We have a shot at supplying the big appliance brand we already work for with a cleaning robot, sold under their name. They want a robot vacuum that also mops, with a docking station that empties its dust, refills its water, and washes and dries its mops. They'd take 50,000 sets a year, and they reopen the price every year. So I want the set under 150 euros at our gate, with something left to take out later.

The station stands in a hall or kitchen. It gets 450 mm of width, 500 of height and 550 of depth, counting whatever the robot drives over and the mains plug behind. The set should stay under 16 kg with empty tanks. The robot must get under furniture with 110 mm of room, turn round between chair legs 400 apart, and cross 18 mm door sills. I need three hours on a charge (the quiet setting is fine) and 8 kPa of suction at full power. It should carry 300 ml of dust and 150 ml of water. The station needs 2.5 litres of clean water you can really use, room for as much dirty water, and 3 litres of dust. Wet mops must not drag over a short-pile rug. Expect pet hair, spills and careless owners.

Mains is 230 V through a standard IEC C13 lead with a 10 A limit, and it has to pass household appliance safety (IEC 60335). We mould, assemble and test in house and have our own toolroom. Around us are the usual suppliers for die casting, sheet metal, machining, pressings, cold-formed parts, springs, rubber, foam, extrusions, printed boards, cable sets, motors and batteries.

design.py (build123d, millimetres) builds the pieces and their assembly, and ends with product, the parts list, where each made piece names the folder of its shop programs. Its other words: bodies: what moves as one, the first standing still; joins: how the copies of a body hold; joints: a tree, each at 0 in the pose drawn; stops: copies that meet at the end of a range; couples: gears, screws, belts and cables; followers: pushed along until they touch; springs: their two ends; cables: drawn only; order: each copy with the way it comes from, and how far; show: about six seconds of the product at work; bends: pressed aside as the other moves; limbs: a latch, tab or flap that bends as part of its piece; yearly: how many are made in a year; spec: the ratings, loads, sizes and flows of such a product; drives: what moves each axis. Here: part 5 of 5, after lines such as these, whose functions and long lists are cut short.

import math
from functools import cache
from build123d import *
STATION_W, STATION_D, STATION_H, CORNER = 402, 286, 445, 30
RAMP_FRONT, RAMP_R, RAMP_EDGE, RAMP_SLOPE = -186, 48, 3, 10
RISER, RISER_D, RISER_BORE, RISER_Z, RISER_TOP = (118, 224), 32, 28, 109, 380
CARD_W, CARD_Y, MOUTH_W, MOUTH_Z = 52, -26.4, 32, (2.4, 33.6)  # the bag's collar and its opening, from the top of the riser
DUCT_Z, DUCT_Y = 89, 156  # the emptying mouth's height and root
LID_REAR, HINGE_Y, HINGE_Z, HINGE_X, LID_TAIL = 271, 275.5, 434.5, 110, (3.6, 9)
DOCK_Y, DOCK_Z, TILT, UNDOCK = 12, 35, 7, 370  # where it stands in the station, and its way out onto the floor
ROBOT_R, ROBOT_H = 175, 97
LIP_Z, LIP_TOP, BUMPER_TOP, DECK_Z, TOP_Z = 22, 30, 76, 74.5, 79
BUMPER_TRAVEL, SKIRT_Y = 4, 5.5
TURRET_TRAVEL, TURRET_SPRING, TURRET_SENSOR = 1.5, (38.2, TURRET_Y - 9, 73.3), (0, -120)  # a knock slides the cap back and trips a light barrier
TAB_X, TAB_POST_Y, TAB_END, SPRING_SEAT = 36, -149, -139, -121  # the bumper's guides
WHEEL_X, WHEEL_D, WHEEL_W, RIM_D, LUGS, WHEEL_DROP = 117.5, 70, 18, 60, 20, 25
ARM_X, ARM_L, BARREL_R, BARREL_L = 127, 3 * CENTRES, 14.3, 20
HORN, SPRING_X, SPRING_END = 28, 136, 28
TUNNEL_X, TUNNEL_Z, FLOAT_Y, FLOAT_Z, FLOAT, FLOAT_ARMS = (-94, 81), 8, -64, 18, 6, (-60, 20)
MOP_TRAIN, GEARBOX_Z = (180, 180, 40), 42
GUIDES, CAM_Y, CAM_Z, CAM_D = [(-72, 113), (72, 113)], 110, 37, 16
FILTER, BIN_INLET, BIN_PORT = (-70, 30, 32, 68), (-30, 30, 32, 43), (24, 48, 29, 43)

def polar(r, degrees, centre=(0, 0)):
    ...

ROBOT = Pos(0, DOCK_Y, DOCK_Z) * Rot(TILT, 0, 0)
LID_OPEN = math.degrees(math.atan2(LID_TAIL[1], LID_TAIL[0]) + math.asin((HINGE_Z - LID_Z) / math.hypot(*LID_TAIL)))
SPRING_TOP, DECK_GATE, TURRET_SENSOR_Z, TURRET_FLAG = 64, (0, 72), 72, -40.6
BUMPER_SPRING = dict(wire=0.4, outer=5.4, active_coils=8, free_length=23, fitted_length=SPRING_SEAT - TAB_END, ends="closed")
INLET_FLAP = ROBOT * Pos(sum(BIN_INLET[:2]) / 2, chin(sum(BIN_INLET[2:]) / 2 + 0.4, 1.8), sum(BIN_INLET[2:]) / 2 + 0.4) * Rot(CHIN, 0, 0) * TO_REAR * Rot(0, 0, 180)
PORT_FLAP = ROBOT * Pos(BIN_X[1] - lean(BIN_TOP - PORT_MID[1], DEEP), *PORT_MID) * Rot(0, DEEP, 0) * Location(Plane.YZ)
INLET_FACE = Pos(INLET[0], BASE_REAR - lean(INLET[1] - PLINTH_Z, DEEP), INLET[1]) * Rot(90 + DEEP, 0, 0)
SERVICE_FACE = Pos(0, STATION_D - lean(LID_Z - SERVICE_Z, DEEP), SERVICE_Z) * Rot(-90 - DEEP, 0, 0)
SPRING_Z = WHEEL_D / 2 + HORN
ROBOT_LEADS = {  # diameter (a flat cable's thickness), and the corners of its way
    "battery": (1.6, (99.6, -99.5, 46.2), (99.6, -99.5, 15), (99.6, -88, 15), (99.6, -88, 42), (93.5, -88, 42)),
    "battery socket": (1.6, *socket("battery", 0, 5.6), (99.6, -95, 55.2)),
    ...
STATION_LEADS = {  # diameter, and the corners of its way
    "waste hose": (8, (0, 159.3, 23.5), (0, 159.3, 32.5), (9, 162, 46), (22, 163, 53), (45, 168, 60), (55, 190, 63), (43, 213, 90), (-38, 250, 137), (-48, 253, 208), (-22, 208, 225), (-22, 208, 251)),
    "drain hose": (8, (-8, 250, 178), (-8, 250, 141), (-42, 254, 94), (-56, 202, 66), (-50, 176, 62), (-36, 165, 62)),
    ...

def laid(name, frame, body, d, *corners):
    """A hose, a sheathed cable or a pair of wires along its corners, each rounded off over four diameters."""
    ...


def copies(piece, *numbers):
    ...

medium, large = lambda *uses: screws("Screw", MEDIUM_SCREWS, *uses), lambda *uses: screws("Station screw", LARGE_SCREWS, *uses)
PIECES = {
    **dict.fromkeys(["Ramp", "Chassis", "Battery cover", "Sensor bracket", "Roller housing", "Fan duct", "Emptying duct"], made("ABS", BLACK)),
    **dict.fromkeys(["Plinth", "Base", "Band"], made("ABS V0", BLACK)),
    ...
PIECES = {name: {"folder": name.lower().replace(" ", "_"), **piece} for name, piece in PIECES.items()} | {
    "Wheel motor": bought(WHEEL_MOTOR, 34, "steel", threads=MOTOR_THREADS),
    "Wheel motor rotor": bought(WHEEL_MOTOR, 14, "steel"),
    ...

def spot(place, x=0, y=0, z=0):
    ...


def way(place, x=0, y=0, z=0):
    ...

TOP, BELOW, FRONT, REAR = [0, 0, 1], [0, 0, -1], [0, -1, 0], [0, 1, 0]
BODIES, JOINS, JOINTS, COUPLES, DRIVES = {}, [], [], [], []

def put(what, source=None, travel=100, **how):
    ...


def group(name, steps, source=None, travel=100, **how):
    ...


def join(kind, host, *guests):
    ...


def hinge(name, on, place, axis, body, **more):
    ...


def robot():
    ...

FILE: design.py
def station():
    """Leads are plugged at the board and the supply while the band is open, and are drawn up through the shell's floor as it is lowered; each unit has a plug of its own.
    The blower and the dirty tank's sensor are plugged with the tank deck held above the shell, the other sensor and the three hoses by the rear opening."""
    hinge("station lid", "station", Pos(0, HINGE_Y, HINGE_Z), [-1, 0, 0], ["Station lid-1"], range=[0, round(LID_OPEN, 1)], holds_by="hand")
    fittings = ["Refill nozzle-1", *copies("Wash nozzle", 1, 2), "Beacon-1", *copies("Charging pin", 1, 2)]
    join("glue", "Plinth-1", *copies("Foot", 1, 2, 3, 4), "Level sensor-3")
    join("rests", "Plinth-1", "Wash tray-1")
    join("press", "Plinth-1", "Ramp-1")  # two taper pegs, which its weight keeps in
    join("rests", "Wash tray-1", "Strainer-1")
    join("glue", "Base-1", *fittings, "Elbow-1", "Dryer gasket-1")
    join("glue", "Elbow-1", "Riser-1")
    join("press", "Elbow-1", "Mouth seal-1")
    join("glue", "Light guide-1", "Band-1", "Light board-1")
    join("press", "Tank deck-1", *copies("Hinge pin", 1, 2), *copies("Port seal", 1, 2, 3))
    join("glue", "Tank deck-1", "Blower mount-2", *copies("Level sensor", 1, 2))
    join("rests", "Tank deck-1", "Clean tank-1", "Dirty tank-1", "Blower filter-1")
    join("glue", "Clean tank-1", "Tank valve-1")
    join("weld", "Clean tank-1", "Tank lid-1")
    join("press", "Tank lid-1", "Vent cap-1")
    join("press", "Dirty tank-1", "Vent membrane-1", "Waste valve-1")
    join("snap", "Dirty tank-1", "Dirty tank lid-1")
    join("glue", "Dirty tank lid-1", "Dirty tank seal-1")
    join("press", "Riser-1", "Bag inlet-1")
    join("rests", "Bag inlet-1", "Dust bag-1")
    join("glue", "Bag cover-1", "Bag seal-1")
    join("rests", "Bag seal-1", "Tank deck-1")
    tanks = []
    for n, name, lid, valves, closing in ((1, "clean", "Tank lid-1", ["Tank valve-1"], put("Vent cap-1", TOP, 30)), (2, "dirty", "Dirty tank lid-1", ["Vent membrane-1", "Waste valve-1"], put("Dirty tank seal-1", BELOW, 30))):
        join("glue", lid, f"Tank handle-{n}")
        top = group(f"{name} tank lid", [put(lid), put(f"Tank handle-{n}", TOP, 30), closing], TOP, 40)
        tanks += group(f"{name} tank", [put(f"{name.capitalize()} tank-1"), put(valves, TOP, 170), *top], TOP, 200)
    base = [put("Base-1"), put(fittings, FRONT, 200), put("Elbow-1", path=[[0, 32, 0], [0, 0, -100]]), put("Mouth seal-1", FRONT, 200), put("Dryer gasket-1", path=[[0, 10, 0], [0, 0, -60]])]
    base += [put("Mains inlet-1", REAR, 40), put(copies("Inlet screw", 1, 2), way(INLET_FACE, z=-1), 20), put(copies("Inlet nut", 1, 2), path=[way(INLET_FACE, z=8), [0, 0, -60]])]
    wells = [put("Tank deck-1"), put(copies("Port seal", 1, 2, 3), TOP, 200), put("Blower mount-2", BELOW, 20), put("Level sensor-1", REAR, 30), put("Level sensor-2", FRONT, 30)]
    wells += [*group("blower", [put("Blower housing-1"), put("Blower mount-1", TOP, 120), put("Blower-1", TOP, 120)], BELOW, 40), put(large("blower"), TOP, 200)]
    return [
        put("Plinth-1"), put([*copies("Foot", 1, 2, 3, 4), "Level sensor-3"], BELOW, 40), put("Dryer-1", TOP), put(medium("dryer"), TOP), put("Wash tray-1", TOP), put("Strainer-1", TOP),
        *group("base", base, TOP), put(large("base"), BELOW, 60), put("Band-1", TOP), put(large("band"), TOP), put("Light guide-1", FRONT, 50), put("Light board-1", TOP),
        put(["Power supply-1", "Station board-1"], TOP), put(medium("supply", "control"), TOP), put("Shell-1", TOP), put(large("shell"), TOP, 280),
        put(["Clean water pump-1", "Air pump-1", "Diverter valve-1", "Water heater-1"], TOP, 280), put(medium("units"), TOP, 280), put("Riser-1", TOP, 340),
        *group("tank deck", wells, TOP, 300), put(large("deck"), TOP, 200), put("Rear panel-1", REAR, 30), put(medium("panel"), way(SERVICE_FACE, z=1), 30),
        put(["Blower filter-1", "Bag inlet-1"], TOP, 200), put("Dust bag-1", TOP, 200),
        *group("bag cover", [put("Bag cover-1"), put("Bag seal-1", BELOW, 20)], TOP, 30), *tanks,
        put("Station lid-1", TOP, 40), put("Hinge pin-1", [-1, 0, 0], 30), put("Hinge pin-2", [1, 0, 0], 30), put("Ramp-1", TOP, 50),
    ]


def contents(steps):
    return [name for step in steps for name in (contents(step["steps"]) if "group" in step else step["put"]) if name[0] != "@"]


ROBOT_STEPS, STATION_STEPS = robot(), station()
BODIES = {"station": [], "chassis": [name for name in contents(ROBOT_STEPS) if not any(name in body for body in BODIES.values())], **BODIES}
NOSE = spot(ROBOT, y=5 - ROBOT_R)  # it comes down to the floor as the robot drives out, and the robot pitches level about it
JOINTS.insert(0, {
    "name": "undock", "type": "turn-slide", "on": "station", "moves": "chassis", "at": NOSE, "axis": [0, *polar(-1, math.degrees(math.asin(NOSE[2] / UNDOCK)))], "about": [1, 0, 0],
    "range": {"slide": [0, UNDOCK], "turn": [-TILT, 1]}, "after": {"lift cam": 180, "undock.slide": UNDOCK}, "lifts_off": True, "comes_out": True,
})
CABLES = [cable for leads, frame, body in ((ROBOT_LEADS, ROBOT, "chassis"), (STATION_LEADS, Pos(), "station")) for name, lead in leads.items() for cable in laid(name, frame, body, *lead)]
FLOWS = [{"of": "air", "bar": 0.28, "in": [RISER[0], DUCT_Y + 3, DUCT_Z], "out": [RISER[0], RISER[1] + CARD_Y + 4, RISER_TOP + sum(MOUTH_Z) / 2], "bore": 24}]  # from the robot's bin to the bag


def swinging(name, place, opening):
    """The air lifts a flap off its opening."""
    x0, x1, z0, z1 = opening
    half, root = (x1 - x0) / 2 + 3, (z1 - z0) / 2
    return {"name": name, "of": f"{name.capitalize()}-1", "box": [[-half, -root - 4, -1], [half, root, 2]], "at": spot(place, 0, root, 0.5), "axis": way(place, -1), "range": [0, 60]}


def driven_out(travel, pitch, drop):
    turned_by = round(math.degrees(travel / (WHEEL_D / 2)))
    return {"undock.slide": travel, "undock.turn": -pitch, "left arm": drop, "right arm": drop, "left wheel": turned_by, "right wheel": turned_by}


product = {
    "name": "Robot vacuum and mop with service station",
    "yearly": 50000,
    "pieces": PIECES,
    "bodies": BODIES,
    "joins": JOINS,
    "joints": JOINTS,
    "couples": COUPLES,
    "drives": DRIVES,
    "followers": [
        {"joint": "mop lift", "between": ["Mop gear case-1", "Lift cam-1"], "toward": -1},
        *[{"joint": f"{side} drop switch", "between": [f"Drop switch plunger-{n}", f"{side.capitalize()} wheel arm-1"], "toward": -1} for n, side in ((1, "left"), (2, "right"))],
    ],
    "limbs": [swinging("inlet flap", INLET_FLAP, BIN_INLET), swinging("emptying flap", PORT_FLAP, BIN_PORT)],
    "stops": [
        *[{"joint": f"{side} arm", "at": angle, "between": [f"{side.capitalize()} wheel arm-1", "Chassis-1"]} for side in ("left", "right") for angle in (0, WHEEL_DROP)],
        *[{"joint": "roller float", "at": angle, "between": ["Roller housing-1", "Chassis-1"]} for angle in (0, FLOAT)],
        *[{"joint": "bumper", "at": travel, "between": ["Bumper strip-1", "Chassis-1"]} for travel in (0, BUMPER_TRAVEL)],
        *[{"joint": "turret", "at": travel, "between": ["Turret cap-1", "Deck-1"]} for travel in (0, TURRET_TRAVEL)],
        *[{"joint": "station lid", "at": 0, "between": ["Station lid-1", "Shell-1"]}, {"joint": "station lid", "at": round(LID_OPEN, 1), "between": ["Station lid-1", "Shell-1"]}],
    ],
    "bends": [["Bellows-1", "Dust bin-1"]],
    "springs": [
        *[{"copy": f"Wheel spring-{n}", "from": [f"{side} arm", spot(ROBOT, s * SPRING_X, 2 - ARM_L, SPRING_Z)], "to": ["chassis", spot(ROBOT, s * SPRING_X, SPRING_END - 2, SPRING_Z)]} for n, side, s in ((1, "left", 1), (2, "right", -1))],
        *[{"copy": f"Mop spring-{n + 1}", "from": ["mop drive", spot(ROBOT, *p, GEARBOX_Z)], "to": ["chassis", spot(ROBOT, *p, SPRING_TOP)]} for n, p in enumerate(GUIDES)],
        *[{"copy": f"Bumper spring-{n}", "from": ["bumper", spot(ROBOT, x, TAB_END, LIP_Z + 1)], "to": ["chassis", spot(ROBOT, x, SPRING_SEAT, LIP_Z + 1)]} for n, x in ((1, -TAB_X), (2, TAB_X))],
        {"copy": "Bumper spring-3", "from": ["turret", spot(ROBOT, *TURRET_SPRING)], "to": ["chassis", spot(ROBOT * Pos(*TURRET_SPRING), y=BUMPER_SPRING["fitted_length"])]},
    ],
    # Robot. Each unit has a pair of wires or a sheathed cable of its name, which ends in a keyed plug on the main board, on the computer or in the deck's loom.
    #   14.4 V, 6.5 A from the battery, through a 10 A fuse and the main switch, which the power button or the dock turns on and the controller turns off:
    #     fan (3.1 A) and wheel motors (0.3 A each, 1.2 A stalled), which have their own drivers and take speed and direction and return their pulses;
    #     DRV8870 bridges for roller (limited to 2.2 A), mops (1 A each), side brush (0.7 A) and lift (0.33 A); a MOSFET for the dosing pump.
    #     The controller reads the currents of roller, mops and side brush, and stops a motor that is jammed.
    #   5 V, 2 A from a TPS54202: lidar, the speaker's amplifier, the tank's level sensor, and the navigation computer. That has the cameras, the line lasers,
    #     the lidar's data and the Wi-Fi, and steers the controller by a serial line.
    #   3.3 V, 0.8 A from an AMS1117: controller, gyroscope, keys, cliff, carpet and wall sensors, the light barriers of bumper, turret and lift, and the docking receiver,
    #     each on an input of the controller. The wall sensors are woken in turn, and given an address each. Either key stops all drives, and so does a drop switch.
    #     By the docking receiver's emitter the controller tells the station's beacon when to charge, empty, wash, dry and fill, and when its tank is full.
    #   24 V, 1 A from the charging contacts: a MAX1873 charges the battery with 1.3 A up to 16.8 V; the controller stops it by the pack's thermistor.
    # Station.
    #   230 V, 10 A from the fused inlet, with earth: the supply, whose three relays switch blower (4.3 A), water heater (4.1 A) and dryer (0.5 A) in turn.
    #   24 V, 2.5 A from the supply to the station board: a ULN2003 for the relays; MOSFETs for water pump, air pump, valve and charging pins.
    #     So that they can't be swapped, water pump, air pump and valve have 2-way JST XH, PH and ZH plugs at both ends, which no other lead of the station has.
    #   5 V from a TPS54202: beacon, light bar and the level sensors of both tanks and the wash tray; no water is pumped while the tray or the dirty tank is full.
    #   3.3 V from an AMS1117: controller, and the thermistors of heater and dryer.
    "cables": CABLES,
    "order": [*STATION_STEPS, *group("robot", ROBOT_STEPS, [0, *polar(-1, 2)], 400)],
    "show": [
        {"move": {"left mop": 360, "right mop": -360, "lidar": 360}, "seconds": 0.9, "steady": True},  # washes its mops
        {"move": {"lift cam": 180, "lidar": 600}, "seconds": 0.6},  # lifts them
        {"move": {**driven_out(18, -0.8, 0), "lidar": 720}, "seconds": 0.3, "steady": True},  # climbs the chocks
        {"move": {**driven_out(173, 3, 14), "lidar": 1200}, "seconds": 1.2, "steady": True},  # rolls down the ramp
        {"move": {**driven_out(340, 5.4, 4.5), "side brush": 600, "roller": 1200, "fan": 2400, "lidar": 1680}, "seconds": 1.2, "steady": True},  # sweeps
        {"move": {**driven_out(UNDOCK, TILT, 0), "side brush": 750, "roller": 1500, "fan": 3000, "lidar": 1800}, "seconds": 0.3, "steady": True},
        {"move": {"lift cam": 0, "left mop": 1080, "right mop": -1080, "side brush": 1500, "roller": 3000, "fan": 6000, "lidar": 2400}, "seconds": 1.5, "steady": True},  # mops
    ],
    "spec": {"size": [STATION_W, STATION_D - RAMP_FRONT, STATION_H], "grams": 14200, "run_hours": 3, "hot": {"Water heater-1": 70, "Dryer-1": 60}, "flows": FLOWS},
}
